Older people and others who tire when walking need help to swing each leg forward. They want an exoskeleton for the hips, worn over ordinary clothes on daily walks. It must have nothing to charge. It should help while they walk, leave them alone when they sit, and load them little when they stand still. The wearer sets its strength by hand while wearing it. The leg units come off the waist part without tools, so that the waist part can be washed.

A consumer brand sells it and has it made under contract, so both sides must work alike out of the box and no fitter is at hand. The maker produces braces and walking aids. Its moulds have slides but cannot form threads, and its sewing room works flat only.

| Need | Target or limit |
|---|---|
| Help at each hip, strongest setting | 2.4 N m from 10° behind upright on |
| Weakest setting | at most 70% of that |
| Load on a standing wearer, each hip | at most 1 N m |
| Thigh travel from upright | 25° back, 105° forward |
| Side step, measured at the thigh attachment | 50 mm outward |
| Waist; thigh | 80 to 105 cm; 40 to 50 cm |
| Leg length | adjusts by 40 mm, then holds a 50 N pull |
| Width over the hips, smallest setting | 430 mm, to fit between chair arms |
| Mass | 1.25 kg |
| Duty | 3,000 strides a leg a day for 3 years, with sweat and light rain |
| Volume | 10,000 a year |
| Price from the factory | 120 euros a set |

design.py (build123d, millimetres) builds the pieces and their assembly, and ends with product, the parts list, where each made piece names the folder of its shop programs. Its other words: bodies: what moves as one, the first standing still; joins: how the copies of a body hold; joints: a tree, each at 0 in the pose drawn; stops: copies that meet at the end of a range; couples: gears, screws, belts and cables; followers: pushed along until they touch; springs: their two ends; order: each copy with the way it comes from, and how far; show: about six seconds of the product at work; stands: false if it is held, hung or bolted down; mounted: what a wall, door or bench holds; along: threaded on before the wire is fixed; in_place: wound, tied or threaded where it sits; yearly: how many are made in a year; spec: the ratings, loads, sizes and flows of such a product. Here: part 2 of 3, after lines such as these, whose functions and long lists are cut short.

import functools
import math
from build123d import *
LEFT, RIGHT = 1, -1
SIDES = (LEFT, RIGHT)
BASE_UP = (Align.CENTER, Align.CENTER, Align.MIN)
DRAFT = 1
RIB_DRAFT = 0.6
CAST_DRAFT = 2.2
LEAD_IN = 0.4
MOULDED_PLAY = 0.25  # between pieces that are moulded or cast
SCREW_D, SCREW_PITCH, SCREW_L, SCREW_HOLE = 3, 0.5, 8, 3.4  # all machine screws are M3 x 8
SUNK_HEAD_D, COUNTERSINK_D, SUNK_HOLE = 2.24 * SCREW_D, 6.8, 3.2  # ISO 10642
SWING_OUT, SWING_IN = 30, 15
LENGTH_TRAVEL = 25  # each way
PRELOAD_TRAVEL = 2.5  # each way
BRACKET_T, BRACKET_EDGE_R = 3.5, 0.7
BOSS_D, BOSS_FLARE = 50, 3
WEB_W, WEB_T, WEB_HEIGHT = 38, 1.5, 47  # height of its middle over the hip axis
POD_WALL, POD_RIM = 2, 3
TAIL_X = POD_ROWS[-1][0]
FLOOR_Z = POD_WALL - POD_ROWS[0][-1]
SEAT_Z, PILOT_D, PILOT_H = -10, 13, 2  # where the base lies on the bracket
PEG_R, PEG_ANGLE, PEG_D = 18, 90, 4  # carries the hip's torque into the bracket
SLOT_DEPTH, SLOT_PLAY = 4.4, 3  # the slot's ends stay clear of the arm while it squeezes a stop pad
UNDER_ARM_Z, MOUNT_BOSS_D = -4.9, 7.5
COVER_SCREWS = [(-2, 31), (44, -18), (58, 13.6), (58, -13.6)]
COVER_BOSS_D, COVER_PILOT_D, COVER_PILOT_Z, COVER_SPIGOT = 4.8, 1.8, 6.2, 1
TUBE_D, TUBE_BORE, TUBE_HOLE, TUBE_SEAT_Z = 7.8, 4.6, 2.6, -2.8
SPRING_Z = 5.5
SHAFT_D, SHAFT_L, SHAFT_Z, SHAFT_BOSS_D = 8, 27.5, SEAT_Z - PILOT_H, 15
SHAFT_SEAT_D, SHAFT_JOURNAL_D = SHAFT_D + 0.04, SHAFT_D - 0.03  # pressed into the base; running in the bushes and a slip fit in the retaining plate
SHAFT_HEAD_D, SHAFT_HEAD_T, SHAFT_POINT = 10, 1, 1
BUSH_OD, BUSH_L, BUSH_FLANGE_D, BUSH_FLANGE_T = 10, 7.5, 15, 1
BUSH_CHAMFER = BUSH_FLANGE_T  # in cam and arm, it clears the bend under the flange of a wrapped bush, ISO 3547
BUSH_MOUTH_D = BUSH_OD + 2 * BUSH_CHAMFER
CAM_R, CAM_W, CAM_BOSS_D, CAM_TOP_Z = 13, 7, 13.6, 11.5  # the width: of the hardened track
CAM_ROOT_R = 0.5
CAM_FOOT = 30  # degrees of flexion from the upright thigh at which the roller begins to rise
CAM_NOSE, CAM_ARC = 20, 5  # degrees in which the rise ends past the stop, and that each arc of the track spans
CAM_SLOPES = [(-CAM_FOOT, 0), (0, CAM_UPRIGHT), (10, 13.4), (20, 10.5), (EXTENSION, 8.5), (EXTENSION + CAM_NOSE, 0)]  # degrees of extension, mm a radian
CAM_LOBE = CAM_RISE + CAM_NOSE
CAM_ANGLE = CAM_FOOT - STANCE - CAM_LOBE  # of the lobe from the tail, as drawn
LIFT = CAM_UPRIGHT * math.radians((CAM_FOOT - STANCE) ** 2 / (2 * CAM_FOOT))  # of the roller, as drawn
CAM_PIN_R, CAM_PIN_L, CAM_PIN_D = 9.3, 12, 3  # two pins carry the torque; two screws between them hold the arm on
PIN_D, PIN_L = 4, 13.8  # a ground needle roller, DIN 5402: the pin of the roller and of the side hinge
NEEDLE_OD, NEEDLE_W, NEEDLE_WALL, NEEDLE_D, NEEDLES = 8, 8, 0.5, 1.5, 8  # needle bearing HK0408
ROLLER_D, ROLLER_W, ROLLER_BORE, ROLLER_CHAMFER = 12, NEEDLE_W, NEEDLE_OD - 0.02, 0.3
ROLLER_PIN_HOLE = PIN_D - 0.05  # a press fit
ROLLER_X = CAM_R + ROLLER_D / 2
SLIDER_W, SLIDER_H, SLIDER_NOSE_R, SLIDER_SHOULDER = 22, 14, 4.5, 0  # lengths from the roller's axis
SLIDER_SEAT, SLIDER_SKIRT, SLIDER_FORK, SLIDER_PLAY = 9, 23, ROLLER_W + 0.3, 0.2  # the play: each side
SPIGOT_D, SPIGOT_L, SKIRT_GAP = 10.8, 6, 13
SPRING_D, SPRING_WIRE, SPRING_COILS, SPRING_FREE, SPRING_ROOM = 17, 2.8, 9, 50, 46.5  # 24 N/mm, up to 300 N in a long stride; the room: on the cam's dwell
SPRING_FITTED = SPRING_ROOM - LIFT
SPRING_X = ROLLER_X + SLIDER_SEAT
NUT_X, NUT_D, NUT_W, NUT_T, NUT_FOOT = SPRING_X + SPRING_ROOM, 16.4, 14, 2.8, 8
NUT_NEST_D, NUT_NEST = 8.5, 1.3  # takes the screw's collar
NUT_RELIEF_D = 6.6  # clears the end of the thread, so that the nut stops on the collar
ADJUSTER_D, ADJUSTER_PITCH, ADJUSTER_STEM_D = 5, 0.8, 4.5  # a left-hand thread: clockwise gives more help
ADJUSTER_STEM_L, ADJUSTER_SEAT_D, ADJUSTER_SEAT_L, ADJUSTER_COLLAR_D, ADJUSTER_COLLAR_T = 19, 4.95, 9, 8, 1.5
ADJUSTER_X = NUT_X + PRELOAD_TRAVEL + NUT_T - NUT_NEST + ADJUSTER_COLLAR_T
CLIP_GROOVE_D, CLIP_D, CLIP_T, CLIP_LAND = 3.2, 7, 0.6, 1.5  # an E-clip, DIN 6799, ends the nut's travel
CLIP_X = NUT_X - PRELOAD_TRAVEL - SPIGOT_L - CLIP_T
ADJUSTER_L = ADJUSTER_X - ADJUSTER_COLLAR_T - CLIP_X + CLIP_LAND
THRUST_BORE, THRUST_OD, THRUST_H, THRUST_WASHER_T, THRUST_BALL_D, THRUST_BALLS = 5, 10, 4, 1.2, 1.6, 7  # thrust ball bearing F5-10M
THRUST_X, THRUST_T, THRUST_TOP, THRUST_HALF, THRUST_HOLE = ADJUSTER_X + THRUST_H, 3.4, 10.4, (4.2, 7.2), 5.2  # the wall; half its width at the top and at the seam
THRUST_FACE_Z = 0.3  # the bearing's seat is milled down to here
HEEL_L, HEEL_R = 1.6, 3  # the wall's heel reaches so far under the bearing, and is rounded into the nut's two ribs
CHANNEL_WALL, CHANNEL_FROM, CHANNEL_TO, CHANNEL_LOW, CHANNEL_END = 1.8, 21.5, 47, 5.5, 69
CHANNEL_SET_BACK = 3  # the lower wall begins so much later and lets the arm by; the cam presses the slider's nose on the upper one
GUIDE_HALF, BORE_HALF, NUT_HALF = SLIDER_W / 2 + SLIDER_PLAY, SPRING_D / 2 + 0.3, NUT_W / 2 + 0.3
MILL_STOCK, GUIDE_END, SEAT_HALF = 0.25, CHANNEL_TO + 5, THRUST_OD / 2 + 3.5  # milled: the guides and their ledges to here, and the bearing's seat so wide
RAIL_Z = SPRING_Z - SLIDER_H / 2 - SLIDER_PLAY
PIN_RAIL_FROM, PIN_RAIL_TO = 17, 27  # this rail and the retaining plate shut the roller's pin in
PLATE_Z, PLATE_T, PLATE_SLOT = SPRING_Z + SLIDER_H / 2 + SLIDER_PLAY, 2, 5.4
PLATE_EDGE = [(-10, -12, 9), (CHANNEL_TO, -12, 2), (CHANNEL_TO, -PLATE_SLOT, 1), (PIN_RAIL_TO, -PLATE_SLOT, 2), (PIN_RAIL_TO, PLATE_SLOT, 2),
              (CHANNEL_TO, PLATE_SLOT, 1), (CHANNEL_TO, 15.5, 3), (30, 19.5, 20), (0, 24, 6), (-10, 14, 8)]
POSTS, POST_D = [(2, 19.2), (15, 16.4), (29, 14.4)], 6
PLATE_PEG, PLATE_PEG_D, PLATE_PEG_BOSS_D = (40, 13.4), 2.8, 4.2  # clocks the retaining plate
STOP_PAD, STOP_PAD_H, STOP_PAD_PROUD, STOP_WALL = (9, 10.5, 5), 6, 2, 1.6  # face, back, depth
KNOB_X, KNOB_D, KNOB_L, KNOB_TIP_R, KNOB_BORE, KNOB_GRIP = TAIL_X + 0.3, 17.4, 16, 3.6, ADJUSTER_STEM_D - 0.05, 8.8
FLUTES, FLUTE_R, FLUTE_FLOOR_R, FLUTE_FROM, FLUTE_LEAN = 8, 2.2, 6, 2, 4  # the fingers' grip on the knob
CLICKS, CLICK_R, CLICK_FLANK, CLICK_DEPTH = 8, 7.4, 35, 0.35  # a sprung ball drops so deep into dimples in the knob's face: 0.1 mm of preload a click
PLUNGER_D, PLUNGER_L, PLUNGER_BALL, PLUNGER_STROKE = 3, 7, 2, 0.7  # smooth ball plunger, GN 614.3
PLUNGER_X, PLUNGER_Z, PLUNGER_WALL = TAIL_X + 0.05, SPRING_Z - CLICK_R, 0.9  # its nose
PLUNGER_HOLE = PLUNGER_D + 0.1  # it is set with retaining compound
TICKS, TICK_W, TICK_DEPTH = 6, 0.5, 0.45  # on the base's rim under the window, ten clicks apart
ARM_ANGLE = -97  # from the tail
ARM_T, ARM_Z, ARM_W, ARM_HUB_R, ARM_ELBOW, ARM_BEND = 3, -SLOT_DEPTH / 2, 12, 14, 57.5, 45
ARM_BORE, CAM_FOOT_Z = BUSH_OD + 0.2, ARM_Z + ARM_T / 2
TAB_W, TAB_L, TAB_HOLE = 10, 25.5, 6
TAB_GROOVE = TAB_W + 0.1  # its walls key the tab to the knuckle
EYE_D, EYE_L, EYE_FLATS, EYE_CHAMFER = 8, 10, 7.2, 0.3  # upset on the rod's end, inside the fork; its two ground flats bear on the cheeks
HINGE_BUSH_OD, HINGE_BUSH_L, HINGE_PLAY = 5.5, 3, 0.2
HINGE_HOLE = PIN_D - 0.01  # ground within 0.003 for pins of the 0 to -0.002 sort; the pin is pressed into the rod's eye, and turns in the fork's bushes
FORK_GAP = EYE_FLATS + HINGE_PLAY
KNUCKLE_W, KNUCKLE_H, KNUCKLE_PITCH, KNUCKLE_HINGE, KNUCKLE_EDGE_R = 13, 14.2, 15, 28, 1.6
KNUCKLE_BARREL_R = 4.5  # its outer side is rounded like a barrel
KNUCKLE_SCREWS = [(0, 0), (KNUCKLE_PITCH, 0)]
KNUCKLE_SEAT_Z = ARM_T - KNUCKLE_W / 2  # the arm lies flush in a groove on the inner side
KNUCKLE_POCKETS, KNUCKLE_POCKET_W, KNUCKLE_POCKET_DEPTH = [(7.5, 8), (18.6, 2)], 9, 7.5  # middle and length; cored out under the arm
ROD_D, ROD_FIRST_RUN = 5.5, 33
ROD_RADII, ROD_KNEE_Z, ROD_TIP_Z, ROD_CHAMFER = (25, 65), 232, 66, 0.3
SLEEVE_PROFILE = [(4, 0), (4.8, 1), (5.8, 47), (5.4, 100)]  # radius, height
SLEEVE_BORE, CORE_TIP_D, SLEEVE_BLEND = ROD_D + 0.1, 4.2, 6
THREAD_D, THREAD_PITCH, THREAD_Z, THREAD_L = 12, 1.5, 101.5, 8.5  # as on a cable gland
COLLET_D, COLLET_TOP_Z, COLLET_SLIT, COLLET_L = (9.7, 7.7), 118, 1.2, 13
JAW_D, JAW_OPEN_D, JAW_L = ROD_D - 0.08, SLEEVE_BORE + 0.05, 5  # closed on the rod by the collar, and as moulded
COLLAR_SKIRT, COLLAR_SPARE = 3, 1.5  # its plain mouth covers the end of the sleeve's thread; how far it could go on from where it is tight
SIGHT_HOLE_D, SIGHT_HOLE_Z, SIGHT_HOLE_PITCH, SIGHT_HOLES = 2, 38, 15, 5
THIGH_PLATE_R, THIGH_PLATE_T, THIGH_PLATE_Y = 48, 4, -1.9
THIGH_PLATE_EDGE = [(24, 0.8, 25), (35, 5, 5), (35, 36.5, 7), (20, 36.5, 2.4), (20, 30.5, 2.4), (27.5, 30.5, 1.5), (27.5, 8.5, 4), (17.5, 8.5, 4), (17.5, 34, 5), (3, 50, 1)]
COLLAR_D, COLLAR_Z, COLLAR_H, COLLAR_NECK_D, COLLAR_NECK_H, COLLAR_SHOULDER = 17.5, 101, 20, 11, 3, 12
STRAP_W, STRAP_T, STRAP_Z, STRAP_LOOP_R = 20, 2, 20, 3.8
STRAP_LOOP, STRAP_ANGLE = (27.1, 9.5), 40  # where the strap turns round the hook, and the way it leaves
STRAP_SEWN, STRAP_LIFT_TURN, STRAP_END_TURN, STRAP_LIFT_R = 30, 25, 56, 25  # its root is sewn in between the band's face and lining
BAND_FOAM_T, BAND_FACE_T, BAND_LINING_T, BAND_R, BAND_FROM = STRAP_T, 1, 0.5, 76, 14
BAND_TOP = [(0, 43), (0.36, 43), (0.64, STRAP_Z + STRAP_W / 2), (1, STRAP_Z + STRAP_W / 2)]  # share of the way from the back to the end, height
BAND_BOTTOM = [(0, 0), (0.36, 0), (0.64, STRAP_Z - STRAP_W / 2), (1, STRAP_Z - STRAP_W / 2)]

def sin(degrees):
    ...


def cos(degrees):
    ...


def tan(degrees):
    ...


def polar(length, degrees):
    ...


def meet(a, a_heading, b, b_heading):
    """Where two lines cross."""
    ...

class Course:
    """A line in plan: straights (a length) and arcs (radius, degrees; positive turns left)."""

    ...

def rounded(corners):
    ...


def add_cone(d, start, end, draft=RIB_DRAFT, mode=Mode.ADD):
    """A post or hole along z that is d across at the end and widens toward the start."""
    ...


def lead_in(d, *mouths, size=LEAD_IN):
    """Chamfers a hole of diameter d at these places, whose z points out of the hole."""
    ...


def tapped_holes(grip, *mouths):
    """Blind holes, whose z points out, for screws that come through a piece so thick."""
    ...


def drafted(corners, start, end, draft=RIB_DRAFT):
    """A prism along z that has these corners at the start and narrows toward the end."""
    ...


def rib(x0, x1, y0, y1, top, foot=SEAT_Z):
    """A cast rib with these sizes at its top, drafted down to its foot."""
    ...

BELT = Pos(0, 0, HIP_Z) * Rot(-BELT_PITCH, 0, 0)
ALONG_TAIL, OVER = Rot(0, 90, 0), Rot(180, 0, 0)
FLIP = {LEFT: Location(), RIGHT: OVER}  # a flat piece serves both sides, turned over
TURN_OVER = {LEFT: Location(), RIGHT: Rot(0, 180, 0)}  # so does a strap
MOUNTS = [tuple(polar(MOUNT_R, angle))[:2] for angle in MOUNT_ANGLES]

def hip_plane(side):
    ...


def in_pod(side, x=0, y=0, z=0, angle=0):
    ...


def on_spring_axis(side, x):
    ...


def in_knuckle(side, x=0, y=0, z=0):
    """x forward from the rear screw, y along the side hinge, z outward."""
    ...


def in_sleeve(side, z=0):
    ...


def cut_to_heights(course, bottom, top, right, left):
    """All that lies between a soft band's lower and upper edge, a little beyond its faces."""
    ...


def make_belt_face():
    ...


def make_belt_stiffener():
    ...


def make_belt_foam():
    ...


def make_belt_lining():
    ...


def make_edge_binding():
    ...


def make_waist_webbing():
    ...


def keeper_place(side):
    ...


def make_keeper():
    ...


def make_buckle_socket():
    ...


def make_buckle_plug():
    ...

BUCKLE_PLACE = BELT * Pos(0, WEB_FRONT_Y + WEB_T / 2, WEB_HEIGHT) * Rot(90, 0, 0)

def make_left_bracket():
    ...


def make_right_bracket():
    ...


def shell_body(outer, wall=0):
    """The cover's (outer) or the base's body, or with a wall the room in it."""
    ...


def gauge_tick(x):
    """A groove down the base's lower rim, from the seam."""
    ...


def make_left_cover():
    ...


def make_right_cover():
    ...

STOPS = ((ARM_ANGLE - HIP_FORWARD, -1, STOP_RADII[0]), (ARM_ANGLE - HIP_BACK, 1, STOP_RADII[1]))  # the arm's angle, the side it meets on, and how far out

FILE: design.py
def stop_place(angle, ahead, radius):
    """The middle of a stop pad's face: x and y in the pod, and the angle in which the pad's depth lies."""
    point = polar(radius, angle) + polar(ahead * ARM_W / 2, angle + 90)
    return point.X, point.Y, angle + ahead * 90


def stop_pad_outline(grow=0):
    face, back, depth = STOP_PAD
    return [(-grow, -face / 2 - grow, 0.5), (depth + grow, -back / 2 - grow, 0.5), (depth + grow, back / 2 + grow, 0.5), (-grow, face / 2 + grow, 0.5)]


def arm_sweep():
    """The room that the arm swings in, which makes the slot in the rim."""
    half, reach = ARM_W / 2 + SLOT_PLAY, 140
    (first, *_), (last, *_) = STOPS
    a, b = polar(half, first - 90), polar(half, last + 90)
    corners = [a, a + polar(reach, first), polar(2 * reach, (first + last) / 2), b + polar(reach, last), b]
    return drafted([(p.X, p.Y, 1) for p in corners], 1, -SLOT_DEPTH, CAST_DRAFT)


def thrust_wall():
    """Takes the spring's force from the adjuster; it narrows upward, under the cover."""
    wires = []
    for z in (SEAT_Z, THRUST_TOP):
        down = THRUST_TOP - z
        half, grow = THRUST_HALF[0] + (THRUST_HALF[1] - THRUST_HALF[0]) * down / THRUST_TOP, down * tan(CAST_DRAFT)
        front, back = THRUST_X - MILL_STOCK - grow, THRUST_X + THRUST_T - 0.3 + grow
        wires.append(Wire.make_polygon([(front, -half, z), (back, -half, z), (back, half, z), (front, half, z)]))
    return Solid.make_loft(wires, ruled=True)


def nut_guide():
    """Two ribs that keep the nut from turning. They close in the heel of the thrust wall, and carry the spring's force forward from it."""
    start, end, half, top = CHANNEL_END - 1, THRUST_X - HEEL_L, BORE_HALF + CHANNEL_WALL - 0.4, -0.2
    room = [(x, up * NUT_HALF, HEEL_R) for x, up in ((CHANNEL_TO, -1), (end, -1), (end, 1), (CHANNEL_TO, 1))]
    return rib(start, THRUST_X + 1, -half, half, top) - drafted(room, top, SEAT_Z, CAST_DRAFT)


def base_fittings():
    # What stands on the base's floor, as cast: channel, ledges, rail, thrust wall, the plunger's boss, posts and bosses
    with BuildPart() as fittings:
        for up, start in ((1, CHANNEL_FROM), (-1, CHANNEL_FROM + CHANNEL_SET_BACK)):
            add(rib(start, CHANNEL_TO, up * (GUIDE_HALF - MILL_STOCK), up * (GUIDE_HALF + CHANNEL_WALL), PLATE_Z))
            add(rib(start + 1, CHANNEL_TO + 3, up * (BORE_HALF + 0.4), up * (GUIDE_HALF + 0.3), RAIL_Z + MILL_STOCK))
            add(rib(CHANNEL_TO - 1, CHANNEL_END - 15, up * (GUIDE_HALF + 0.4), up * (GUIDE_HALF + CHANNEL_WALL + 0.1), CHANNEL_LOW - 0.5))
            add(rib(CHANNEL_END - 16, CHANNEL_END - 14.4, up * (BORE_HALF + 0.5), up * (GUIDE_HALF + 1), CHANNEL_LOW - 1))
            add(rib(CHANNEL_END - 15.5, CHANNEL_END, up * BORE_HALF, up * (BORE_HALF + CHANNEL_WALL - 0.2), CHANNEL_LOW))
        add(nut_guide())
        add(rib(PIN_RAIL_FROM, PIN_RAIL_TO, -CHANNEL_WALL / 2, CHANNEL_WALL / 2, RAIL_Z))
        add(thrust_wall())
        add(rib(THRUST_X + 0.5, TAIL_X, -BORE_HALF, BORE_HALF, -0.4))
        half = PLUNGER_D / 2 + PLUNGER_WALL
        add(rib(PLUNGER_X - PLUNGER_L - 2.4, TAIL_X - 0.15, -half, half, PLUNGER_Z + half + 0.05))
        with Locations(*POSTS):
            add_cone(POST_D, SEAT_Z, PLATE_Z, CAST_DRAFT)
        with Locations(PLATE_PEG):
            add_cone(PLATE_PEG_BOSS_D, SEAT_Z, PLATE_Z, CAST_DRAFT)
            add_cone(PLATE_PEG_D, PLATE_Z - 1, PLATE_Z + PLATE_T, CAST_DRAFT)
        with Locations(*COVER_SCREWS):
            add_cone(TUBE_D, SEAT_Z, 0, CAST_DRAFT)
        x, y = POSTS[-1]  # what stands against the channel is tied to it
        add(rib(x - POST_D / 2 + 0.2, x + POST_D / 2 - 0.2, GUIDE_HALF + 1, y, PLATE_Z))
        for (x, y), wall in zip(COVER_SCREWS[1:], (GUIDE_HALF, BORE_HALF, BORE_HALF)):
            add(rib(x - TUBE_D / 2 + 0.3, x + TUBE_D / 2 - 0.3, math.copysign(wall + 1, y), y, 0))
        add_cone(SHAFT_BOSS_D, SEAT_Z, UNDER_ARM_Z, CAST_DRAFT)
        with Locations(*MOUNTS):
            add_cone(MOUNT_BOSS_D, SEAT_Z, UNDER_ARM_Z, CAST_DRAFT)
        for stop in STOPS:
            x, y, angle = stop_place(*stop)
            half = STOP_PAD[1] / 2 + STOP_WALL
            add(Pos(x, y) * Rot(0, 0, angle) * rib(STOP_PAD_PROUD, STOP_PAD[2] + STOP_WALL, -half, half, -0.2))
    return fittings.part


@functools.cache
def base_casting():
    within = shell_body(False, POD_WALL / 2) + Solid.make_box(200, 200, 20, Plane((-100, -100, 0)))
    with BuildPart() as base:
        add(shell_body(False))
        add(shell_body(False, POD_WALL), mode=Mode.SUBTRACT)
        add(arm_sweep(), mode=Mode.SUBTRACT)
        add(base_fittings() & within)
        add_cone(BOSS_D, FLOOR_Z - 1, SEAT_Z, 10)
        add_cone(PILOT_D, SEAT_Z + 1, SEAT_Z - PILOT_H, DRAFT)
        with Locations(polar(PEG_R, PEG_ANGLE)):
            add_cone(PEG_D, SEAT_Z + 1, SEAT_Z - PILOT_H, DRAFT)
        chamfer(base.edges().group_by(Axis.Z)[0], LEAD_IN)
        add_cone(SHAFT_D - 0.9, UNDER_ARM_Z, SHAFT_Z, CAST_DRAFT, Mode.SUBTRACT)
        add_cone(SHAFT_HEAD_D + MOULDED_PLAY, SHAFT_Z, SHAFT_Z + SHAFT_HEAD_T, 2 * CAST_DRAFT, Mode.SUBTRACT)
        with Locations(*COVER_SCREWS):
            add_cone(TUBE_BORE, SEAT_Z, TUBE_SEAT_Z, CAST_DRAFT, mode=Mode.SUBTRACT)
            add_cone(TUBE_HOLE, TUBE_SEAT_Z, 0, CAST_DRAFT, mode=Mode.SUBTRACT)
            add_cone(COVER_BOSS_D + MOULDED_PLAY, 0.1, -COVER_SPIGOT, CAST_DRAFT, mode=Mode.SUBTRACT)
        for k in range(TICKS):
            add(gauge_tick(NUT_X + PRELOAD_TRAVEL * (2 * k / (TICKS - 1) - 1)), mode=Mode.SUBTRACT)
        for stop in STOPS:  # dovetail pockets for the pads
            x, y, angle = stop_place(*stop)
            deep = STOP_PAD_H + 0.2
            add(Pos(x, y) * Rot(0, 0, angle) * drafted(stop_pad_outline(deep * tan(CAST_DRAFT)), 0, -deep, CAST_DRAFT), mode=Mode.SUBTRACT)
    return base.part


@functools.cache
def make_left_base():
    with BuildPart() as base:
        add(base_casting())
        with BuildSketch(Plane.XY.offset(RAIL_Z)):  # the slider's guides, milled
            with Locations((PIN_RAIL_FROM, 0)):
                RectangleRounded(GUIDE_END - PIN_RAIL_FROM, 2 * GUIDE_HALF, 3, align=(Align.MIN, Align.CENTER))
        extrude(amount=2 * PLATE_Z, mode=Mode.SUBTRACT)
        with BuildSketch(Plane.XY.offset(THRUST_FACE_Z)):  # the thrust bearing's seat, milled
            with Locations((THRUST_X, 0)):
                RectangleRounded(2 * THRUST_H, 2 * SEAT_HALF, 3, align=(Align.MAX, Align.CENTER))
        extrude(amount=PLATE_Z, mode=Mode.SUBTRACT)
        with Locations(Pos(THRUST_X - 1, 0, SPRING_Z) * ALONG_TAIL):
            Cylinder(THRUST_HOLE / 2, 2 * THRUST_T, align=BASE_UP, mode=Mode.SUBTRACT)
        with Locations(Pos(PLUNGER_X - PLUNGER_L, 0, PLUNGER_Z) * ALONG_TAIL):  # the plunger's seat; it stops on the drill's cone
            Cylinder(PLUNGER_HOLE / 2, PLUNGER_L, align=BASE_UP, mode=Mode.SUBTRACT)
            Cone(0, PLUNGER_HOLE / 2, 0.3 * PLUNGER_HOLE, align=(Align.CENTER, Align.CENTER, Align.MAX), mode=Mode.SUBTRACT)
        Hole(SHAFT_D / 2)
        lead_in(SHAFT_D, Pos(0, 0, SHAFT_Z + SHAFT_HEAD_T) * OVER)
        with Locations(*MOUNTS):
            Hole(SCREW_D / 2)
        tapped_holes(PLATE_T, *[(x, y, PLATE_Z) for x, y in POSTS])
    return base.part


def make_right_base():
    return mirror(make_left_base(), Plane.XZ)


def knob_room():
    """Radius and height of the knob's bore, from the axis to its mouth."""
    bore = KNOB_BORE / 2
    return [(0, KNOB_L - 3), (bore - 1.4, KNOB_L - 3), (bore - 0.5, KNOB_GRIP + 0.8), (bore, KNOB_GRIP + 0.5), (bore, 0.4), (bore + 0.4, 0)]


def make_knob():
    # The tip of the tail, along its own z; that it turns
    r, tip = KNOB_D / 2, KNOB_L - KNOB_TIP_R
    shoulder = Vector(0, tip) + polar(KNOB_TIP_R, 20)
    with BuildPart() as knob:
        with BuildSketch(Plane.XZ):
            with BuildLine():
                nose = ThreePointArc(shoulder, Vector(0, tip) + polar(KNOB_TIP_R, 60), (0, KNOB_L))
                Polyline(nose @ 1, *knob_room(), (r, 0), (r - 0.03, 1.2), shoulder)
            make_face()
        revolve(axis=Axis.Z)
        with Locations((0, 0, FLUTE_FROM)), PolarLocations(FLUTE_FLOOR_R + FLUTE_R, FLUTES, 180 / FLUTES):
            Cone(FLUTE_R, FLUTE_R + KNOB_L * tan(FLUTE_LEAN), KNOB_L, align=BASE_UP, mode=Mode.SUBTRACT)
        apex = CLICK_DEPTH + PLUNGER_BALL / 2 * (1 / cos(CLICK_FLANK) - 1)
        with PolarLocations(CLICK_R, CLICKS):
            Cone(apex / tan(CLICK_FLANK), 0, apex, align=BASE_UP, mode=Mode.SUBTRACT)
    return knob.part

# ---- Mechanism ----

def cam_lift(angle):
    """The roller's lift, and its slope in mm a radian, so many degrees past the foot of the cam."""
    lift = slope = 0
    for (start, first), (end, last) in zip(CAM_SLOPES, CAM_SLOPES[1:]):
        run = min(angle - CAM_FOOT, end) - start
        if run > 0:
            slope = first + (last - first) * run / (end - start)
            lift += (first + slope) / 2 * math.radians(run)
    return lift, slope


def cam_outline():
    """A lobe along x, the same both ways so that it serves either side, and a dwell for sitting."""
    flank = []
    for step in range(2 * CAM_LOBE // CAM_ARC + 1):
        angle = step * CAM_ARC / 2
        lift, slope = cam_lift(angle)
        at = CAM_LOBE - angle
        flank.append(polar(ROLLER_X + lift, at) - polar(ROLLER_D / 2, at + math.degrees(math.atan2(slope, ROLLER_X + lift))))
    points = flank + [Vector(p.X, -p.Y) for p in flank[-2::-1]]
    lobe = [Edge.make_three_point_arc(*points[k:k + 3]) for k in range(0, len(points) - 1, 2)]
    face = Face(Wire([*lobe, Edge.make_three_point_arc(points[-1], (-CAM_R, 0), points[0])]))
    return face if face.normal_at().Z > 0 else -face


CAM_PINS, CAM_SCREWS = [(CAM_PIN_R, 0), (-CAM_PIN_R, 0)], [(0, CAM_PIN_R), (0, -CAM_PIN_R)]


def cam_blank():
    with BuildPart() as cam:
        extrude(Pos(0, 0, CAM_FOOT_Z) * cam_outline(), SPRING_Z + CAM_W / 2 - CAM_FOOT_Z)
        with Locations((0, 0, CAM_FOOT_Z)):
            Cylinder(CAM_BOSS_D / 2, CAM_TOP_Z - CAM_FOOT_Z, align=BASE_UP)
        fillet(cam.edges().filter_by(GeomType.CIRCLE).filter_by(lambda e: e.is_closed).sort_by(Axis.Z)[0], CAM_ROOT_R)
        lead_in(BUSH_OD, (0, 0, CAM_TOP_Z), size=BUSH_CHAMFER)
        lead_in(BUSH_OD, Pos(0, 0, CAM_FOOT_Z) * OVER)
    return cam.part


def make_cam():
    with BuildPart() as cam:
        add(cam_blank())
        Hole(BUSH_OD / 2)
        with Locations(*CAM_PINS):
            Hole(CAM_PIN_D / 2)
        tapped_holes(ARM_T, *[Pos(x, y, CAM_FOOT_Z) * OVER for x, y in CAM_SCREWS])
    return cam.part


def arm_outline():
    """Corners of the arm: hub, shank, elbow and the tab that the knuckle is screwed to."""
    elbow, half, tab = Vector(ARM_ELBOW, 0), ARM_W / 2, TAB_W / 2
    end = elbow + polar(TAB_L, -ARM_BEND)
    outer, inner = (meet(Vector(0, up * half), 0, elbow + polar(up * tab, 90 - ARM_BEND), -ARM_BEND) for up in (1, -1))
    tips = [end + polar(up * tab, 90 - ARM_BEND) for up in (1, -1)]
    hub = [(ARM_HUB_R + 8, -half, 8), (ARM_HUB_R / 4, -ARM_HUB_R, 12), (-ARM_HUB_R, -ARM_HUB_R, ARM_HUB_R - 0.1)]
    return hub + [(x, -y, r) for x, y, r in hub[::-1]] + [(outer.X, outer.Y, 10), *((p.X, p.Y, 1.5) for p in tips), (inner.X, inner.Y, 4)]


def arm_holes():
    """x and y of the two pins, and of the four screws: two into the cam, two into the knuckle."""
    pins, screws = ([Vector(*p).rotate(Axis.Z, CAM_ANGLE - ARM_ANGLE) for p in places] for places in (CAM_PINS, CAM_SCREWS))
    screws += [Vector(ARM_ELBOW, 0) + polar(TAB_HOLE + run, -ARM_BEND) for run, _ in KNUCKLE_SCREWS]
    return [[(p.X, p.Y) for p in places] for places in (pins, screws)]


@functools.cache
def make_left_arm():
    pins, screws = arm_holes()
    with BuildPart() as arm:
        extrude(rounded(arm_outline()), ARM_T / 2, both=True)
        with Locations(Pos(0, 0, -ARM_T / 2) * OVER):
            CounterSinkHole(ARM_BORE / 2, BUSH_MOUTH_D / 2, counter_sink_angle=90)
        with Locations(*pins):
            Hole(CAM_PIN_D / 2)
        with Locations(*[Pos(x, y, -ARM_T / 2) * OVER for x, y in screws]):
            CounterSinkHole(SUNK_HOLE / 2, COUNTERSINK_D / 2, counter_sink_angle=90)
    return arm.part


def make_right_arm():
    return mirror(make_left_arm(), Plane.XZ)


def plate_holes():
    return [(0, 0, SHAFT_D), (*PLATE_PEG, PLATE_PEG_D + 0.3)] + [(x, y, SCREW_HOLE) for x, y in POSTS]


def make_retaining_plate():
    with BuildPart() as plate:
        extrude(rounded(PLATE_EDGE), PLATE_T / 2, both=True)
        for x, y, d in plate_holes():
            with Locations((x, y)):
                Hole(d / 2)
    return plate.part


def shaft_profile(stock=0):
    """Radius and height, from the head to the point; with stock for the grinder on seat and journal."""
    head, seat, journal, step = SHAFT_HEAD_D / 2, SHAFT_SEAT_D / 2 + stock, SHAFT_JOURNAL_D / 2 + stock, UNDER_ARM_Z - SHAFT_Z - 0.3
    return [(0, 0), (head - 0.3, 0), (head, 0.3), (head, SHAFT_HEAD_T), (seat, SHAFT_HEAD_T), (seat, step), (journal, step + 0.2),
            (journal, SHAFT_L - SHAFT_POINT + 0.2), (SHAFT_JOURNAL_D / 2 - SHAFT_POINT / 2, SHAFT_L), (0, SHAFT_L)]


def make_shaft():
    with BuildPart() as shaft:
        with BuildSketch(Plane.XZ):
            Polygon(*shaft_profile(), align=None)
        revolve(axis=Axis.Z)
    return shaft.part


def make_stop_pad():
    with BuildPart() as pad:
        extrude(rounded(stop_pad_outline()), STOP_PAD_H)
    return pad.part


def make_roller():
    with BuildPart() as roller:
        Cylinder(ROLLER_D / 2, ROLLER_W)
        chamfer(roller.edges().filter_by(GeomType.CIRCLE), ROLLER_CHAMFER)
        Hole(ROLLER_BORE / 2)
        chamfer(roller.edges().filter_by(GeomType.CIRCLE).sort_by(SortBy.RADIUS)[:2].sort_by(Axis.Z)[-1], ROLLER_CHAMFER)
    return roller.part


def slider_blank():
    """A fork for the roller, a seat and a spigot for the spring, and two skirts that guide it. The origin is on the roller's axis."""
    parting = Plane.YZ.offset(SLIDER_SEAT)
    with BuildPart() as slider:
        with BuildSketch(parting) as section:
            Rectangle(SLIDER_W, SLIDER_H)
        extrude(amount=-SLIDER_SEAT - SLIDER_NOSE_R, taper=RIB_DRAFT)
        extrude(section.sketch, amount=SLIDER_SKIRT - SLIDER_SEAT, taper=RIB_DRAFT)
        with BuildSketch():
            Circle(SLIDER_NOSE_R)
            with Locations((SLIDER_SHOULDER, 0)):
                Rectangle(SLIDER_SKIRT, SLIDER_W + 0.5, align=(Align.MIN, Align.CENTER))
            Polygon((SLIDER_SHOULDER, SLIDER_W / 2 + 0.25), polar(SLIDER_NOSE_R, 157), polar(SLIDER_NOSE_R, 203), (SLIDER_SHOULDER, -SLIDER_W / 2 - 0.25), align=None)
        extrude(amount=SLIDER_H, both=True, mode=Mode.INTERSECT)
        with BuildSketch(parting):  # between the skirts, which cup the spring
            Circle(BORE_HALF)
            Rectangle(SKIRT_GAP, 2 * SLIDER_H)
        extrude(amount=SLIDER_SKIRT, taper=-RIB_DRAFT, mode=Mode.SUBTRACT)
        with BuildSketch(Plane.YZ.offset(ROLLER_D / 2 + 0.5)):  # the fork
            Rectangle(2 * SLIDER_W, SLIDER_FORK - 0.1)
        extrude(amount=-ROLLER_D - 1, taper=-RIB_DRAFT, mode=Mode.SUBTRACT)
        with BuildSketch(parting):
            Circle(SPIGOT_D / 2)
            Circle(SPIGOT_D / 2 - 1.6, mode=Mode.SUBTRACT)
        extrude(amount=SPIGOT_L, taper=2 * DRAFT)
    return slider.part


def make_slider():
    with BuildPart() as slider:
        add(slider_blank())
        Hole(ROLLER_PIN_HOLE / 2)
        lead_in(ROLLER_PIN_HOLE, (0, 0, SLIDER_H / 2))
    return slider.part


def make_spring():
    with BuildPart() as spring:
        Cylinder(SPRING_D / 2, SPRING_FITTED, align=BASE_UP)
        Hole(SPRING_D / 2 - SPRING_WIRE)
    return spring.part


def nut_outline():
    """Round, as a seat for the spring, with a square foot that the channel keeps from turning."""
    with BuildSketch() as section:
        Circle(NUT_D / 2)
        RectangleRounded(NUT_FOOT + 0.4, NUT_W, 0.8, align=(Align.MIN, Align.CENTER))
    return section.face()


def make_adjuster_nut():
    with BuildPart() as nut:
        extrude(nut_outline(), NUT_T)
        with Locations((0, 0, -SPIGOT_L)):
            Cylinder(SPIGOT_D / 2, SPIGOT_L, align=BASE_UP)
        with Locations((0, 0, NUT_T - NUT_NEST)):
            Cylinder(NUT_NEST_D / 2, NUT_NEST, align=BASE_UP, mode=Mode.SUBTRACT)
            CounterSinkHole(ADJUSTER_D / 2, NUT_RELIEF_D / 2, counter_sink_angle=90)
    return nut.part


CLIP_GROOVE = (CLIP_X - ADJUSTER_X - 0.05, CLIP_X - ADJUSTER_X + CLIP_T)


def adjuster_profile(rolled=True):
    """Radius and height, from the tip to the end of the knurled stem; the collar's rear face is at 0."""
    stem, seat, collar, front, crest = ADJUSTER_STEM_D / 2, ADJUSTER_SEAT_D / 2, ADJUSTER_COLLAR_D / 2, -ADJUSTER_COLLAR_T, ADJUSTER_D / 2
    tip, neck, (near, far) = front - ADJUSTER_L, front - ADJUSTER_PITCH, CLIP_GROOVE
    groove = [(crest, near), (CLIP_GROOVE_D / 2, near), (CLIP_GROOVE_D / 2, far), (crest, far)]
    thread = [(crest, tip + 0.55), *groove, (crest, neck), (stem, neck)] if rolled else [(stem, tip + 0.3)]
    return [(0, tip), (stem - 0.3, tip), *thread, (stem, front), (collar - 0.3, front), (collar, front + 0.3), (collar, -0.3), (collar - 0.3, 0), (seat, 0),
            (seat, ADJUSTER_SEAT_L), (stem, ADJUSTER_SEAT_L + 0.5), (stem, ADJUSTER_STEM_L - 0.4), (stem - 0.4, ADJUSTER_STEM_L), (0, ADJUSTER_STEM_L)]


def make_adjuster_screw():
    with BuildPart() as screw:
        with BuildSketch(Plane.XZ):
            Polygon(*adjuster_profile(), align=None)
        revolve(axis=Axis.Z)
    return screw.part


# ---- Knuckle and rod ----

def fork_root():
    """The root of the fork as x and z, from the outer side to the inner: two faces on which the eye's end lands, the stops of the side hinge."""
    hinge, stops = Vector(KNUCKLE_HINGE, 0), []
    for angle, out in ((SWING_OUT, -1), (-SWING_IN, 1)):
        middle = hinge - polar(EYE_L / 2, angle)
        stops.append((middle, angle + 90, middle - polar(out * (EYE_D / 2 + 0.5), angle + 90)))
    (a, a_heading, a_end), (b, b_heading, b_end) = stops
    return [Vector(a_end.X + 0.2, KNUCKLE_W), a_end, meet(a, a_heading, b, b_heading), b_end, Vector(b_end.X + 0.2, -KNUCKLE_W)]


def knuckle_fork(length=KNUCKLE_W):
    """The gap for the rod's eye; it widens toward the mouth."""
    root, mouth = fork_root(), KNUCKLE_HINGE + length
    rear = min(p.X for p in root) - 0.1
    with BuildPart() as fork:
        with BuildSketch(Plane.YZ.offset(rear)):
            Rectangle(FORK_GAP - 0.15, 2 * KNUCKLE_W)
        extrude(amount=mouth - rear, taper=-RIB_DRAFT)
        with BuildSketch(Plane.XZ):
            Polygon(*root, (mouth, -KNUCKLE_W), (mouth, KNUCKLE_W), align=None)
        extrude(amount=KNUCKLE_H, both=True, mode=Mode.INTERSECT)
    return fork.part


def knuckle_blank():
    r, high, rear = KNUCKLE_W / 2, KNUCKLE_H / 2, -KNUCKLE_H
    with BuildPart() as knuckle:
        with BuildSketch(Plane.XZ):  # round about the hinge
            with Locations((KNUCKLE_HINGE, 0)):
                Circle(r)
                Rectangle(KNUCKLE_HINGE - rear, KNUCKLE_W, align=(Align.MAX, Align.CENTER))
        extrude(amount=high + 0.1, both=True)
        fillet([e for f in knuckle.faces().filter_by(Axis.Y) for e in f.edges() if e.center().X > rear + 1], KNUCKLE_EDGE_R)
        with BuildSketch():  # round about the rear screw
            Circle(high)
            Rectangle(KNUCKLE_HINGE + KNUCKLE_W, KNUCKLE_H, align=(Align.MIN, Align.CENTER))
        extrude(amount=KNUCKLE_W, both=True, taper=RIB_DRAFT, mode=Mode.INTERSECT)
        with BuildSketch(Plane.YZ):  # the barrel
            with Locations((0, r + 0.05)):
                RectangleRounded(KNUCKLE_H + 0.1, 2 * KNUCKLE_W, KNUCKLE_BARREL_R, align=(Align.CENTER, Align.MAX))
        extrude(amount=KNUCKLE_HINGE + KNUCKLE_W, both=True, mode=Mode.INTERSECT)
        with BuildSketch(Plane.XY.offset(KNUCKLE_SEAT_Z)):  # the groove for the arm's tab; its walls begin past the elbow
            with Locations((TAB_L - TAB_HOLE + MOULDED_PLAY, 0)):
                Rectangle(TAB_L, TAB_GROOVE, align=(Align.MAX, Align.CENTER))
            with Locations((0.5, 0)):
                Rectangle(TAB_L, 2 * KNUCKLE_H, align=(Align.MAX, Align.CENTER))
        extrude(amount=-2 * ARM_T, taper=-DRAFT, mode=Mode.SUBTRACT)
        with BuildSketch(Plane.XY.offset(KNUCKLE_SEAT_Z)):
            for x, length in KNUCKLE_POCKETS:
                with Locations((x, 0)):
                    RectangleRounded(length, KNUCKLE_POCKET_W, 0.8)
        extrude(amount=KNUCKLE_POCKET_DEPTH, taper=DRAFT, mode=Mode.SUBTRACT)
        with Locations(*KNUCKLE_SCREWS):  # cored for the drill
            add_cone(2, KNUCKLE_SEAT_Z, KNUCKLE_SEAT_Z + 6, DRAFT, Mode.SUBTRACT)
        add(knuckle_fork(), mode=Mode.SUBTRACT)
    return knuckle.part


def make_knuckle():
    with BuildPart() as knuckle:
        add(knuckle_blank())
        tapped_holes(ARM_T, *[Pos(x, y, KNUCKLE_SEAT_Z) * OVER for x, y in KNUCKLE_SCREWS])
        with Locations(Pos(KNUCKLE_HINGE, 0, 0) * Rot(90, 0, 0)):
            Hole(HINGE_BUSH_OD / 2)
        lead_in(HINGE_BUSH_OD, *[Pos(KNUCKLE_HINGE, up * KNUCKLE_H / 2, 0) * Rot(-up * 90, 0, 0) for up in (1, -1)])
    return knuckle.part


def rod_corners():
    """The left rod's centre line in the knuckle's axes, from the side hinge."""
    hinge = in_knuckle(LEFT, KNUCKLE_HINGE).inverse()
    return [Vector(-EYE_L / 2, 0, 0), Vector(ROD_FIRST_RUN, 0, 0), *((hinge * in_sleeve(LEFT, z)).position for z in (ROD_KNEE_Z, ROD_TIP_Z))]


@functools.cache
def make_left_rod():
    start, first, second, tip = rod_corners()
    with BuildPart() as rod:
        with BuildLine():
            FilletPolyline(start, first, second, tip, radius=ROD_RADII)
        with BuildSketch(Plane.YZ.offset(start.X)):
            Circle(ROD_D / 2)
        sweep()
        chamfer(rod.faces().filter_by(GeomType.PLANE).sort_by_distance(tip)[0].edges(), ROD_CHAMFER)
        Cylinder(EYE_D / 2, EYE_L, rotation=(0, 90, 0))
        fillet(rod.edges().filter_by(GeomType.CIRCLE).filter_by_position(Axis.X, EYE_L / 2 - 0.1, EYE_L / 2 + 0.1).sort_by(SortBy.RADIUS)[0], 0.6)
        Cylinder(HINGE_HOLE / 2, 2 * EYE_D, rotation=(90, 0, 0), mode=Mode.SUBTRACT)
        with Locations(*[Rot(up * 90, 0, 0) * Pos(0, 0, EYE_FLATS / 2) for up in (1, -1)]):
            Box(EYE_L + 1, EYE_D, EYE_D, align=BASE_UP, mode=Mode.SUBTRACT)
            with Locations((0, 0, -2 * EYE_CHAMFER)):
                Cone(HINGE_HOLE / 2 - EYE_CHAMFER, HINGE_HOLE / 2 + 2 * EYE_CHAMFER, 3 * EYE_CHAMFER, align=BASE_UP, mode=Mode.SUBTRACT)
    return rod.part


def make_right_rod():
    return mirror(make_left_rod(), Plane.XZ)


# ---- Sleeve, collar and cuff ----

COLLET_Z = THREAD_Z + THREAD_L
SLIT_Z = COLLET_TOP_Z - COLLET_L
BORE_END_Z = ROD_TIP_Z - LENGTH_TRAVEL + 0.05  # the rod stops on the drill's cone
CORE_MEET_Z = SIGHT_HOLE_Z + 1.5 * SIGHT_HOLE_PITCH  # the mould's two cores meet here


def behind_thigh_plate(depth):
    """All that lies so deep or deeper behind the thigh plate's front face."""
    return Solid.make_cylinder(THIGH_PLATE_R - depth, 3 * COLLET_TOP_Z, Plane((0, THIGH_PLATE_Y + THIGH_PLATE_R, -COLLET_TOP_Z)))


def blend_section(r, z):
    """The coves in which the tube runs into the front of the plate."""
    tube, x = polar(r - 0.05, -52), r + SLEEVE_BLEND
    plate = Vector(x, THIGH_PLATE_Y + THIGH_PLATE_R - math.sqrt(THIGH_PLATE_R**2 - x**2) + 0.05)
    points = [tube, (tube + plate) / 2 + Vector(-0.1, 0.45), plate, plate + Vector(0, 1)]
    right, left = ([Vector(side * p.X, p.Y, z) for p in points] for side in SIDES)
    lines = [Edge.make_line(a, b) for a, b in ((right[2], right[3]), (right[3], left[3]), (left[3], left[2]), (left[0], right[0]))]
    return Wire([Edge.make_three_point_arc(*right[:3]), Edge.make_three_point_arc(*left[:3]), *lines])


def sleeve_blank():
    """Tube, thread, collet and thigh plate, before the bore."""
    corners = THIGH_PLATE_EDGE + [(-x, z, r) for x, z, r in THIGH_PLATE_EDGE[::-1]]
    with BuildPart() as plate:
        add(behind_thigh_plate(0))
        add(Solid.make_loft([blend_section(*row) for row in SLEEVE_PROFILE[1:3]], ruled=True))
        add(behind_thigh_plate(THIGH_PLATE_T), mode=Mode.SUBTRACT)
        add(Rot(90, 0, 0) * drafted(corners, 5, -25), mode=Mode.INTERSECT)
    with BuildPart() as blank:
        with BuildSketch(Plane.XZ):
            Polygon((0, 0), *SLEEVE_PROFILE, (THREAD_D / 2, THREAD_Z), (THREAD_D / 2, COLLET_Z - 0.6), (THREAD_D / 2 - 0.6, COLLET_Z),
                    (COLLET_D[0] / 2, COLLET_Z), (COLLET_D[1] / 2, COLLET_TOP_Z), (0, COLLET_TOP_Z), align=None)
        revolve(axis=Axis.Z)
        add(plate.part)
        with Locations(*[Pos(0, 0, SIGHT_HOLE_Z + k * SIGHT_HOLE_PITCH) * Rot(90, 0, 0) for k in range(SIGHT_HOLES)]):
            Cylinder(SIGHT_HOLE_D / 2, THREAD_D, align=BASE_UP, mode=Mode.SUBTRACT)
    return blank.part


def collet_room(jaw_d, beyond=1):
    """The bore of the jaws with its lead-in, and the slits between them."""
    root, jaw, top = JAW_OPEN_D / 2, jaw_d / 2, COLLET_TOP_Z + beyond
    with BuildPart() as room:
        with BuildSketch(Plane.XZ):
            Polygon((0, SLIT_Z - 1), (root - 0.4, SLIT_Z - 1), (root, SLIT_Z - 0.3), (jaw, COLLET_TOP_Z - JAW_L), (jaw, COLLET_TOP_Z - LEAD_IN),
                    (JAW_D / 2 + LEAD_IN, COLLET_TOP_Z), (JAW_D / 2 + LEAD_IN, top), (0, top), align=None)
        revolve(axis=Axis.Z)
        with BuildSketch(Plane.XY.offset(SLIT_Z)):
            Rectangle(COLLET_SLIT, THREAD_D + 1)
            Rectangle(THREAD_D + 1, COLLET_SLIT)
        extrude(amount=top - SLIT_Z, taper=-RIB_DRAFT)
    return room.part


TAP_DRILL, TAP_FROM_Z, TAP_END_Z = THREAD_D - THREAD_PITCH, COLLAR_Z + COLLAR_SKIRT, COLLET_Z + COLLAR_SPARE
TAP_HOLE_Z = TAP_END_Z + 1.55 * THREAD_PITCH


@functools.cache
def make_sleeve():
    with BuildPart() as sleeve:
        add(sleeve_blank())
        add(collet_room(JAW_D), mode=Mode.SUBTRACT)
        add_cone(CORE_TIP_D, 0, CORE_MEET_Z, mode=Mode.SUBTRACT)
        with Locations((0, 0, BORE_END_Z)):  # drilled below the jaws, as a core so long would need draft
            Cylinder(SLEEVE_BORE / 2, SLIT_Z - BORE_END_Z, align=BASE_UP, mode=Mode.SUBTRACT)
            Cone(0, SLEEVE_BORE / 2, 0.3 * SLEEVE_BORE, align=(Align.CENTER, Align.CENTER, Align.MAX), mode=Mode.SUBTRACT)
    return sleeve.part


def collar_body(bore):
    """A nut whose inner cone closes the collet on the rod; built at its height on the sleeve. bore: radius and height from the cone down to the skirt."""
    r, neck, top = COLLAR_D / 2, COLLAR_NECK_D / 2, COLLAR_Z + COLLAR_H
    slope = (COLLET_D[0] - COLLET_D[1]) / 2 / (COLLET_TOP_Z - COLLET_Z)
    cone = [(COLLET_D[0] / 2 - slope * (z - COLLET_Z), z) for z in (COLLET_TOP_Z + COLLAR_SPARE, TAP_HOLE_Z + 0.4)]
    with BuildPart() as collar:
        with BuildSketch(Plane.XZ):
            with BuildLine():
                shoulder = RadiusArc((r - 0.2, COLLAR_Z + COLLAR_SHOULDER), (neck + 0.2, top - COLLAR_NECK_H), -7)
                Polyline(shoulder @ 1, (neck, top - 0.6), (neck - 0.6, top), (ROD_D / 2 + 0.2, top), (ROD_D / 2 + 0.25, cone[0][1]), *cone,
                         *bore, (THREAD_D / 2 + 0.3, TAP_FROM_Z - 0.3), (THREAD_D / 2 + 0.4, COLLAR_Z), (r, COLLAR_Z), shoulder @ 0)
            make_face()
        revolve(axis=Axis.Z)
    return collar.part


def make_collar():
    return collar_body([(TAP_DRILL / 2, TAP_HOLE_Z), (TAP_DRILL / 2, TAP_END_Z), (THREAD_D / 2, TAP_END_Z), (THREAD_D / 2, TAP_FROM_Z)])


def cuff_tangent():
    """Where the strap leaves its loop for the band, and how far it is from there to the band's circle."""
    line = Vector(*STRAP_LOOP) + polar(STRAP_LOOP_R, STRAP_ANGLE + 90)
    centre = meet(line + polar(BAND_R, STRAP_ANGLE + 90), STRAP_ANGLE, Vector(0, 0), 90)
    return line, (centre - line).dot(polar(1, STRAP_ANGLE))


def band_course(start):
    """Along the middle of the foam, from so far past one strap's loop to the same place before the other's."""
    line, run = cuff_tangent()
    point, heading = Course(line, STRAP_ANGLE, [run, (BAND_R, 180)]).at(start)
    straight = [run - start] if start < run else []
    return Course(point, heading, [*straight, (BAND_R, 360 - 2 * heading), *straight])


def strap_course():
    """From its root in the band round the hook, and back onto the band, where it clings."""
    (_, run), foam, lying = cuff_tangent(), band_course(BAND_FROM + STRAP_SEWN), BAND_R + BAND_FACE_T + STRAP_T
    turn, cut = STRAP_LIFT_TURN, STRAP_LIFT_R * tan(STRAP_LIFT_TURN / 2)
    drop = (BAND_R + 2 * STRAP_LOOP_R - lying * cos(turn)) / sin(turn)
    outer = run + lying * sin(turn) - drop * cos(turn)
    return Course(foam.start, foam.heading + 180,
                  [(BAND_R, STRAP_ANGLE - foam.heading), run, (STRAP_LOOP_R, 180), outer - cut, (STRAP_LIFT_R, turn), drop - cut, (lying, STRAP_END_TURN - turn - 7), STRAP_W / 2])


BAND_COURSE, STRAP_COURSE = band_course(BAND_FROM), strap_course()
STRAP_TIP_R = 8
BAND_LAYERS = {  # each one's course, and its faces to the right and left of that
    "face": (BAND_COURSE, -BAND_FOAM_T / 2 - BAND_FACE_T, -BAND_FOAM_T / 2),
    "foam": (band_course(BAND_FROM + STRAP_SEWN), -BAND_FOAM_T / 2, BAND_FOAM_T / 2),
    "lining": (BAND_COURSE, BAND_FOAM_T / 2, BAND_FOAM_T / 2 + BAND_LINING_T)}


def band_edges(course):
    """The band's lower and upper edge, for a layer on this course."""
    return [[(share * BAND_COURSE.length / course.length, height) for share, height in edge] for edge in (BAND_BOTTOM, BAND_TOP)]


def band_layer(course, right, left):
    with BuildPart() as layer:
        extrude(Pos(0, 0, -1) * course.ribbon(right, left), BAND_TOP[0][1] + 2)
        add(cut_to_heights(course, *band_edges(course), right, left), mode=Mode.INTERSECT)
    return layer.part


def make_thigh_band():
    return band_layer(*BAND_LAYERS["face"])


def make_thigh_foam():
    return band_layer(*BAND_LAYERS["foam"])


def make_thigh_lining():
    return band_layer(*BAND_LAYERS["lining"])


def make_thigh_strap():
    with BuildPart() as strap:
        extrude(STRAP_COURSE.ribbon(-STRAP_T / 2, STRAP_T / 2), STRAP_W / 2, both=True)
        tip = strap.faces().sort_by_distance(STRAP_COURSE.at(STRAP_COURSE.length)[0])[0]
        fillet(tip.edges().sort_by(SortBy.LENGTH)[:2], STRAP_TIP_R)
    return strap.part


# ---- Standard parts ----

def make_ground_pin():
    """DIN 5402, about its middle."""
    with BuildPart() as pin:
        Cylinder(PIN_D / 2, PIN_L)
        chamfer(pin.edges().filter_by(GeomType.CIRCLE), 0.3)
    return pin.part


def spring_pin(d, length):
    """ISO 8752, as pressed into its hole, from z = 0 up."""
    wall = d / 5
    with BuildPart() as pin:
        Cylinder(d / 2, length, align=BASE_UP)
        chamfer(pin.edges().filter_by(GeomType.CIRCLE), wall / 2)
        Hole(d / 2 - wall)
        with Locations((0, -d / 2, 0)):
            Box(0.12 * d, d, length, align=BASE_UP, mode=Mode.SUBTRACT)
    return pin.part


def make_bush():
    """The flange stands on z = 0, the body goes down."""
    with BuildPart() as bush:
        with Locations((0, 0, BUSH_FLANGE_T - BUSH_L)):
            Cylinder(BUSH_OD / 2, BUSH_L, align=BASE_UP)
        chamfer(bush.edges().sort_by(Axis.Z)[0], 0.4)
        Cylinder(BUSH_FLANGE_D / 2, BUSH_FLANGE_T, align=BASE_UP)
        Hole(SHAFT_D / 2)
    return bush.part


def make_hinge_bush():
    """From z = 0 up."""
    with BuildPart() as bush:
        Cylinder(HINGE_BUSH_OD / 2, HINGE_BUSH_L, align=BASE_UP)
        chamfer(bush.edges().filter_by(GeomType.CIRCLE), 0.2)
        Hole((PIN_D + 0.03) / 2)
    return bush.part


def make_needle_cup():
    """About its middle; the lips keep the cage in."""
    with BuildPart() as cup:
        Cylinder(NEEDLE_OD / 2, NEEDLE_W)
        fillet(cup.edges().filter_by(GeomType.CIRCLE), 0.8 * NEEDLE_WALL)
        Cylinder(NEEDLE_OD / 2 - NEEDLE_WALL, NEEDLE_W - 2 * NEEDLE_WALL, mode=Mode.SUBTRACT)
        Hole(PIN_D / 2 + 0.2 * NEEDLE_D)
    return cup.part


def make_needles():
    middle, room = (PIN_D + NEEDLE_D) / 2, NEEDLE_W - 2 * NEEDLE_WALL
    with BuildPart() as needles:
        Cylinder(middle + 0.25 * NEEDLE_D, room - 0.2)  # the cage
        Hole(middle - 0.2 * NEEDLE_D)
        with PolarLocations(middle, NEEDLES):
            Cylinder(NEEDLE_D / 2 - 0.01, room - 1.2)
    return needles.part


def thrust_washer(bore):
    """From z = 0 up."""
    with BuildPart() as washer:
        Cylinder(THRUST_OD / 2, THRUST_WASHER_T, align=BASE_UP)
        Hole(bore / 2)
    return washer.part


def make_thrust_race():
    """The washer that turns with the screw."""
    return thrust_washer(THRUST_BORE)

def make_thrust_balls():
    """The caged balls and the washer that stands still, from the first washer's back at z = 0."""
    with BuildPart() as balls:
        add(Pos(0, 0, THRUST_H - THRUST_WASHER_T) * thrust_washer(THRUST_BORE + 0.2))
        add(Pos(0, 0, (THRUST_H - THRUST_WASHER_T) / 2) * thrust_washer(THRUST_BORE + 0.2))
        with Locations((0, 0, THRUST_H / 2 + 0.05)), PolarLocations((THRUST_BORE + THRUST_OD) / 4, THRUST_BALLS):
            Sphere(THRUST_BALL_D / 2 + 0.05)
    return balls.part


def make_plunger_body():
    """The nose is on z = 0, the body goes down; its rolled lip keeps the ball in."""
    r, out = PLUNGER_BALL / 2 + 0.01, PLUNGER_STROKE - PLUNGER_BALL / 2
    with BuildPart() as body:
        with Locations((0, 0, -PLUNGER_L)):
            Cylinder(PLUNGER_D / 2, PLUNGER_L, align=BASE_UP)
        chamfer(body.edges().filter_by(GeomType.CIRCLE), 0.2)
        with Locations((0, 0, 1 - PLUNGER_L)):
            Cylinder(r + 0.04, PLUNGER_L - 1 + out, align=BASE_UP, mode=Mode.SUBTRACT)
        with Locations((0, 0, out)):
            Sphere(r, mode=Mode.SUBTRACT)
    return body.part


def make_plunger_ball():
    """About its middle."""
    with BuildPart() as ball:
        Sphere(PLUNGER_BALL / 2)
    return ball.part


def make_e_clip():
    """From z = 0 up, open toward +x."""
    with BuildPart() as clip:
        Cylinder(CLIP_D / 2, CLIP_T, align=BASE_UP)
        Hole(CLIP_GROOVE_D / 2)
        Box(CLIP_D, 0.9 * CLIP_GROOVE_D, CLIP_T, align=(Align.MIN, Align.CENTER, Align.MIN), mode=Mode.SUBTRACT)
    return clip.part


def tapping_screw(d, length):
    """Pan head with a cross recess; the head bears on z = 0."""
    head, high = 1.9 * d, 0.83 * d
    with BuildPart() as screw:
        with BuildSketch(Plane.XZ):
            with BuildLine():
                dome = RadiusArc((head / 2, 0.55 * high), (0.33 * head, high), -high)
                Polyline(dome @ 1, (0, high), (0, -length), (0.1 * d, -length), (d / 2, 0.8 * d - length), (d / 2, 0), (head / 2, 0), dome @ 0)
            make_face()
        revolve(axis=Axis.Z)
        with BuildSketch(Plane.XY.offset(high)):
            Rectangle(d, 0.25 * d)
            Rectangle(0.25 * d, d)
        extrude(amount=-0.6 * high, mode=Mode.SUBTRACT)
    return screw.part


def socket_screw(sunk):
    """M3x8 with a hexagon socket: ISO 10642 with its top on z = 0, or ISO 7380 with its head bearing there."""
    r, top = SCREW_D / 2, 0 if sunk else 1.65
    shank = [(0, top), (0, -SCREW_L), (r - 0.35, -SCREW_L), (r, 0.35 - SCREW_L)]
    with BuildPart() as screw:
        with BuildSketch(Plane.XZ):
            with BuildLine():
                if sunk:
                    Polyline(*shank, (r, r - SUNK_HEAD_D / 2), (SUNK_HEAD_D / 2, 0), close=True)
                else:
                    dome = RadiusArc((2.85, 0.25), (1.2, top), -3)
                    Polyline(dome @ 1, *shank, (r, 0), (2.85, 0), dome @ 0)
            make_face()
        revolve(axis=Axis.Z)
        with BuildSketch(Plane.XY.offset(top)):
            RegularPolygon(1, 6, major_radius=False)
        extrude(amount=-1.1, mode=Mode.SUBTRACT)
    return screw.part


if __name__ == "__main__":
    webbing, keeper, sleeve, collar = make_waist_webbing(), make_keeper(), make_sleeve(), make_collar()
    band, thigh_foam, thigh_lining, strap = make_thigh_band(), make_thigh_foam(), make_thigh_lining(), make_thigh_strap()
    cam, plate, stop_pad, roller, slider = make_cam(), make_retaining_plate(), make_stop_pad(), make_roller(), make_slider()
    spring, nut, adjuster, knob, knuckle, bush = make_spring(), make_adjuster_nut(), make_adjuster_screw(), make_knob(), make_knuckle(), make_bush()
    shaft, ground_pin, cam_pin, hinge_bush = make_shaft(), make_ground_pin(), spring_pin(CAM_PIN_D, CAM_PIN_L), make_hinge_bush()
    needle_cup, needles, thrust_race, thrust_balls, e_clip = make_needle_cup(), make_needles(), make_thrust_race(), make_thrust_balls(), make_e_clip()
    plunger_body, plunger_ball = make_plunger_body(), make_plunger_ball()
    cover_screw, button_screw, sunk_screw = tapping_screw(2.2, 8), socket_screw(False), socket_screw(True)
    under_arm = ARM_Z - ARM_T / 2
    sunk = under_arm + (COUNTERSINK_D - SUNK_HEAD_D) / 2
    assembly = Compound(children=[
        BELT * make_belt_face(),  # Belt face-1
        BELT * make_belt_stiffener(),  # Belt stiffener-1
        BELT * make_belt_foam(),  # Belt foam-1
        BELT * make_belt_lining(),  # Belt lining-1
        BELT * make_edge_binding(),  # Edge binding-1
        *[BELT * Pos(0, 0, WEB_HEIGHT) * TURN_OVER[s] * webbing for s in SIDES],  # Waist webbing
        *[keeper_place(s) * keeper for s in SIDES],  # Keeper
        BUCKLE_PLACE * make_buckle_socket(),  # Buckle socket-1
        BUCKLE_PLACE * make_buckle_plug(),  # Buckle plug-1
        BELT * hip_plane(LEFT).location * make_left_bracket(),  # Left bracket-1
        BELT * hip_plane(RIGHT).location * make_right_bracket(),  # Right bracket-1
        in_pod(LEFT) * make_left_base(),  # Left base-1
        in_pod(RIGHT) * make_right_base(),  # Right base-1
        in_pod(LEFT) * make_left_cover(),  # Left cover-1
        in_pod(RIGHT) * make_right_cover(),  # Right cover-1
        *[in_pod(s, x, y, SEAT_Z - BRACKET_T) * OVER * button_screw for s in SIDES for x, y in MOUNTS],  # Mount screw
        *[in_pod(s, x, y, TUBE_SEAT_Z) * OVER * cover_screw for s in SIDES for x, y in COVER_SCREWS],  # Cover screw
        *[in_pod(s, z=SHAFT_Z) * shaft for s in SIDES],  # Shaft
        *[in_pod(s, x, y, -STOP_PAD_H - 0.2, angle) * stop_pad for s in SIDES for x, y, angle in (stop_place(*stop) for stop in STOPS)],  # Stop pad
        *[in_pod(s, z=PLATE_Z + PLATE_T / 2) * FLIP[s] * plate for s in SIDES],  # Retaining plate
        *[in_pod(s, x, y, PLATE_Z + PLATE_T) * button_screw for s in SIDES for x, y in POSTS],  # Plate screw
        *[in_pod(s, angle=CAM_ANGLE) * cam for s in SIDES],  # Cam
        in_pod(LEFT, z=ARM_Z, angle=ARM_ANGLE) * make_left_arm(),  # Left arm-1
        in_pod(RIGHT, z=ARM_Z, angle=ARM_ANGLE) * make_right_arm(),  # Right arm-1
        *[in_pod(s, z=sunk, angle=ARM_ANGLE) * Pos(x, s * y) * OVER * sunk_screw for s in SIDES for x, y in arm_holes()[1]],  # Arm screw
        *[in_pod(s, z=under_arm, angle=CAM_ANGLE) * Pos(x, y) * cam_pin for s in SIDES for x, y in CAM_PINS],  # Cam pin
        *[in_pod(s, z=z) * turn * bush for s in SIDES for z, turn in ((under_arm, OVER), (CAM_TOP_Z, Location()))],  # Bush
        *[on_spring_axis(s, ROLLER_X + LIFT) * slider for s in SIDES],  # Slider
        *[on_spring_axis(s, ROLLER_X + LIFT) * roller for s in SIDES],  # Roller
        *[on_spring_axis(s, ROLLER_X + LIFT) * needle_cup for s in SIDES],  # Needle cup
        *[on_spring_axis(s, ROLLER_X + LIFT) * needles for s in SIDES],  # Needles
        *[on_spring_axis(s, ROLLER_X + LIFT) * ground_pin for s in SIDES],  # Roller pin
        *[on_spring_axis(s, SPRING_X + LIFT) * ALONG_TAIL * spring for s in SIDES],  # Spring
        *[on_spring_axis(s, NUT_X) * ALONG_TAIL * nut for s in SIDES],  # Adjuster nut
        *[on_spring_axis(s, ADJUSTER_X) * ALONG_TAIL * adjuster for s in SIDES],  # Adjuster screw
        *[on_spring_axis(s, CLIP_X) * ALONG_TAIL * e_clip for s in SIDES],  # Adjuster clip
        *[on_spring_axis(s, ADJUSTER_X) * ALONG_TAIL * thrust_race for s in SIDES],  # Thrust race
        *[on_spring_axis(s, ADJUSTER_X) * ALONG_TAIL * thrust_balls for s in SIDES],  # Thrust balls
        *[on_spring_axis(s, KNOB_X) * ALONG_TAIL * knob for s in SIDES],  # Knob
        *[in_pod(s, PLUNGER_X, 0, PLUNGER_Z) * ALONG_TAIL * plunger_body for s in SIDES],  # Plunger body
        *[in_pod(s, KNOB_X + CLICK_DEPTH - PLUNGER_BALL / 2, 0, PLUNGER_Z) * plunger_ball for s in SIDES],  # Plunger ball
        *[in_knuckle(s) * knuckle for s in SIDES],  # Knuckle
        *[in_knuckle(s, KNUCKLE_HINGE) * Rot(90, 0, 0) * ground_pin for s in SIDES],  # Hinge pin
        *[in_knuckle(s, KNUCKLE_HINGE, up * (KNUCKLE_H / 2 - HINGE_BUSH_L)) * Rot(-up * 90, 0, 0) * hinge_bush for s in SIDES for up in (1, -1)],  # Hinge bush
        in_knuckle(LEFT, KNUCKLE_HINGE) * make_left_rod(),  # Left rod-1
        in_knuckle(RIGHT, KNUCKLE_HINGE) * make_right_rod(),  # Right rod-1
        *[in_sleeve(s) * sleeve for s in SIDES],  # Sleeve
        *[in_sleeve(s) * collar for s in SIDES],  # Collar
        *[in_sleeve(s) * band for s in SIDES],  # Thigh band
        *[in_sleeve(s) * thigh_foam for s in SIDES],  # Thigh foam
        *[in_sleeve(s) * thigh_lining for s in SIDES],  # Thigh lining
        *[in_sleeve(s, STRAP_Z) * TURN_OVER[end] * strap for s in SIDES for end in SIDES],  # Thigh strap
    ])


# ---- The product ----

def made(name, material, finish, **more):
    return {name: {"folder": name.lower().replace(" ", "_"), "material": material, "finish": finish, **more}}


def thread(male, d, pitch, start, end):
    return [{"male": male, "d": d, "pitch": pitch, "from": [0, 0, start], "to": [0, 0, end]}]


def tapped(places, start, deep, side=LEFT):
    """M3 threads along z."""
    return [{"male": False, "d": SCREW_D, "pitch": SCREW_PITCH, "from": [x, side * y, start], "to": [x, side * y, start + deep]} for x, y in places]
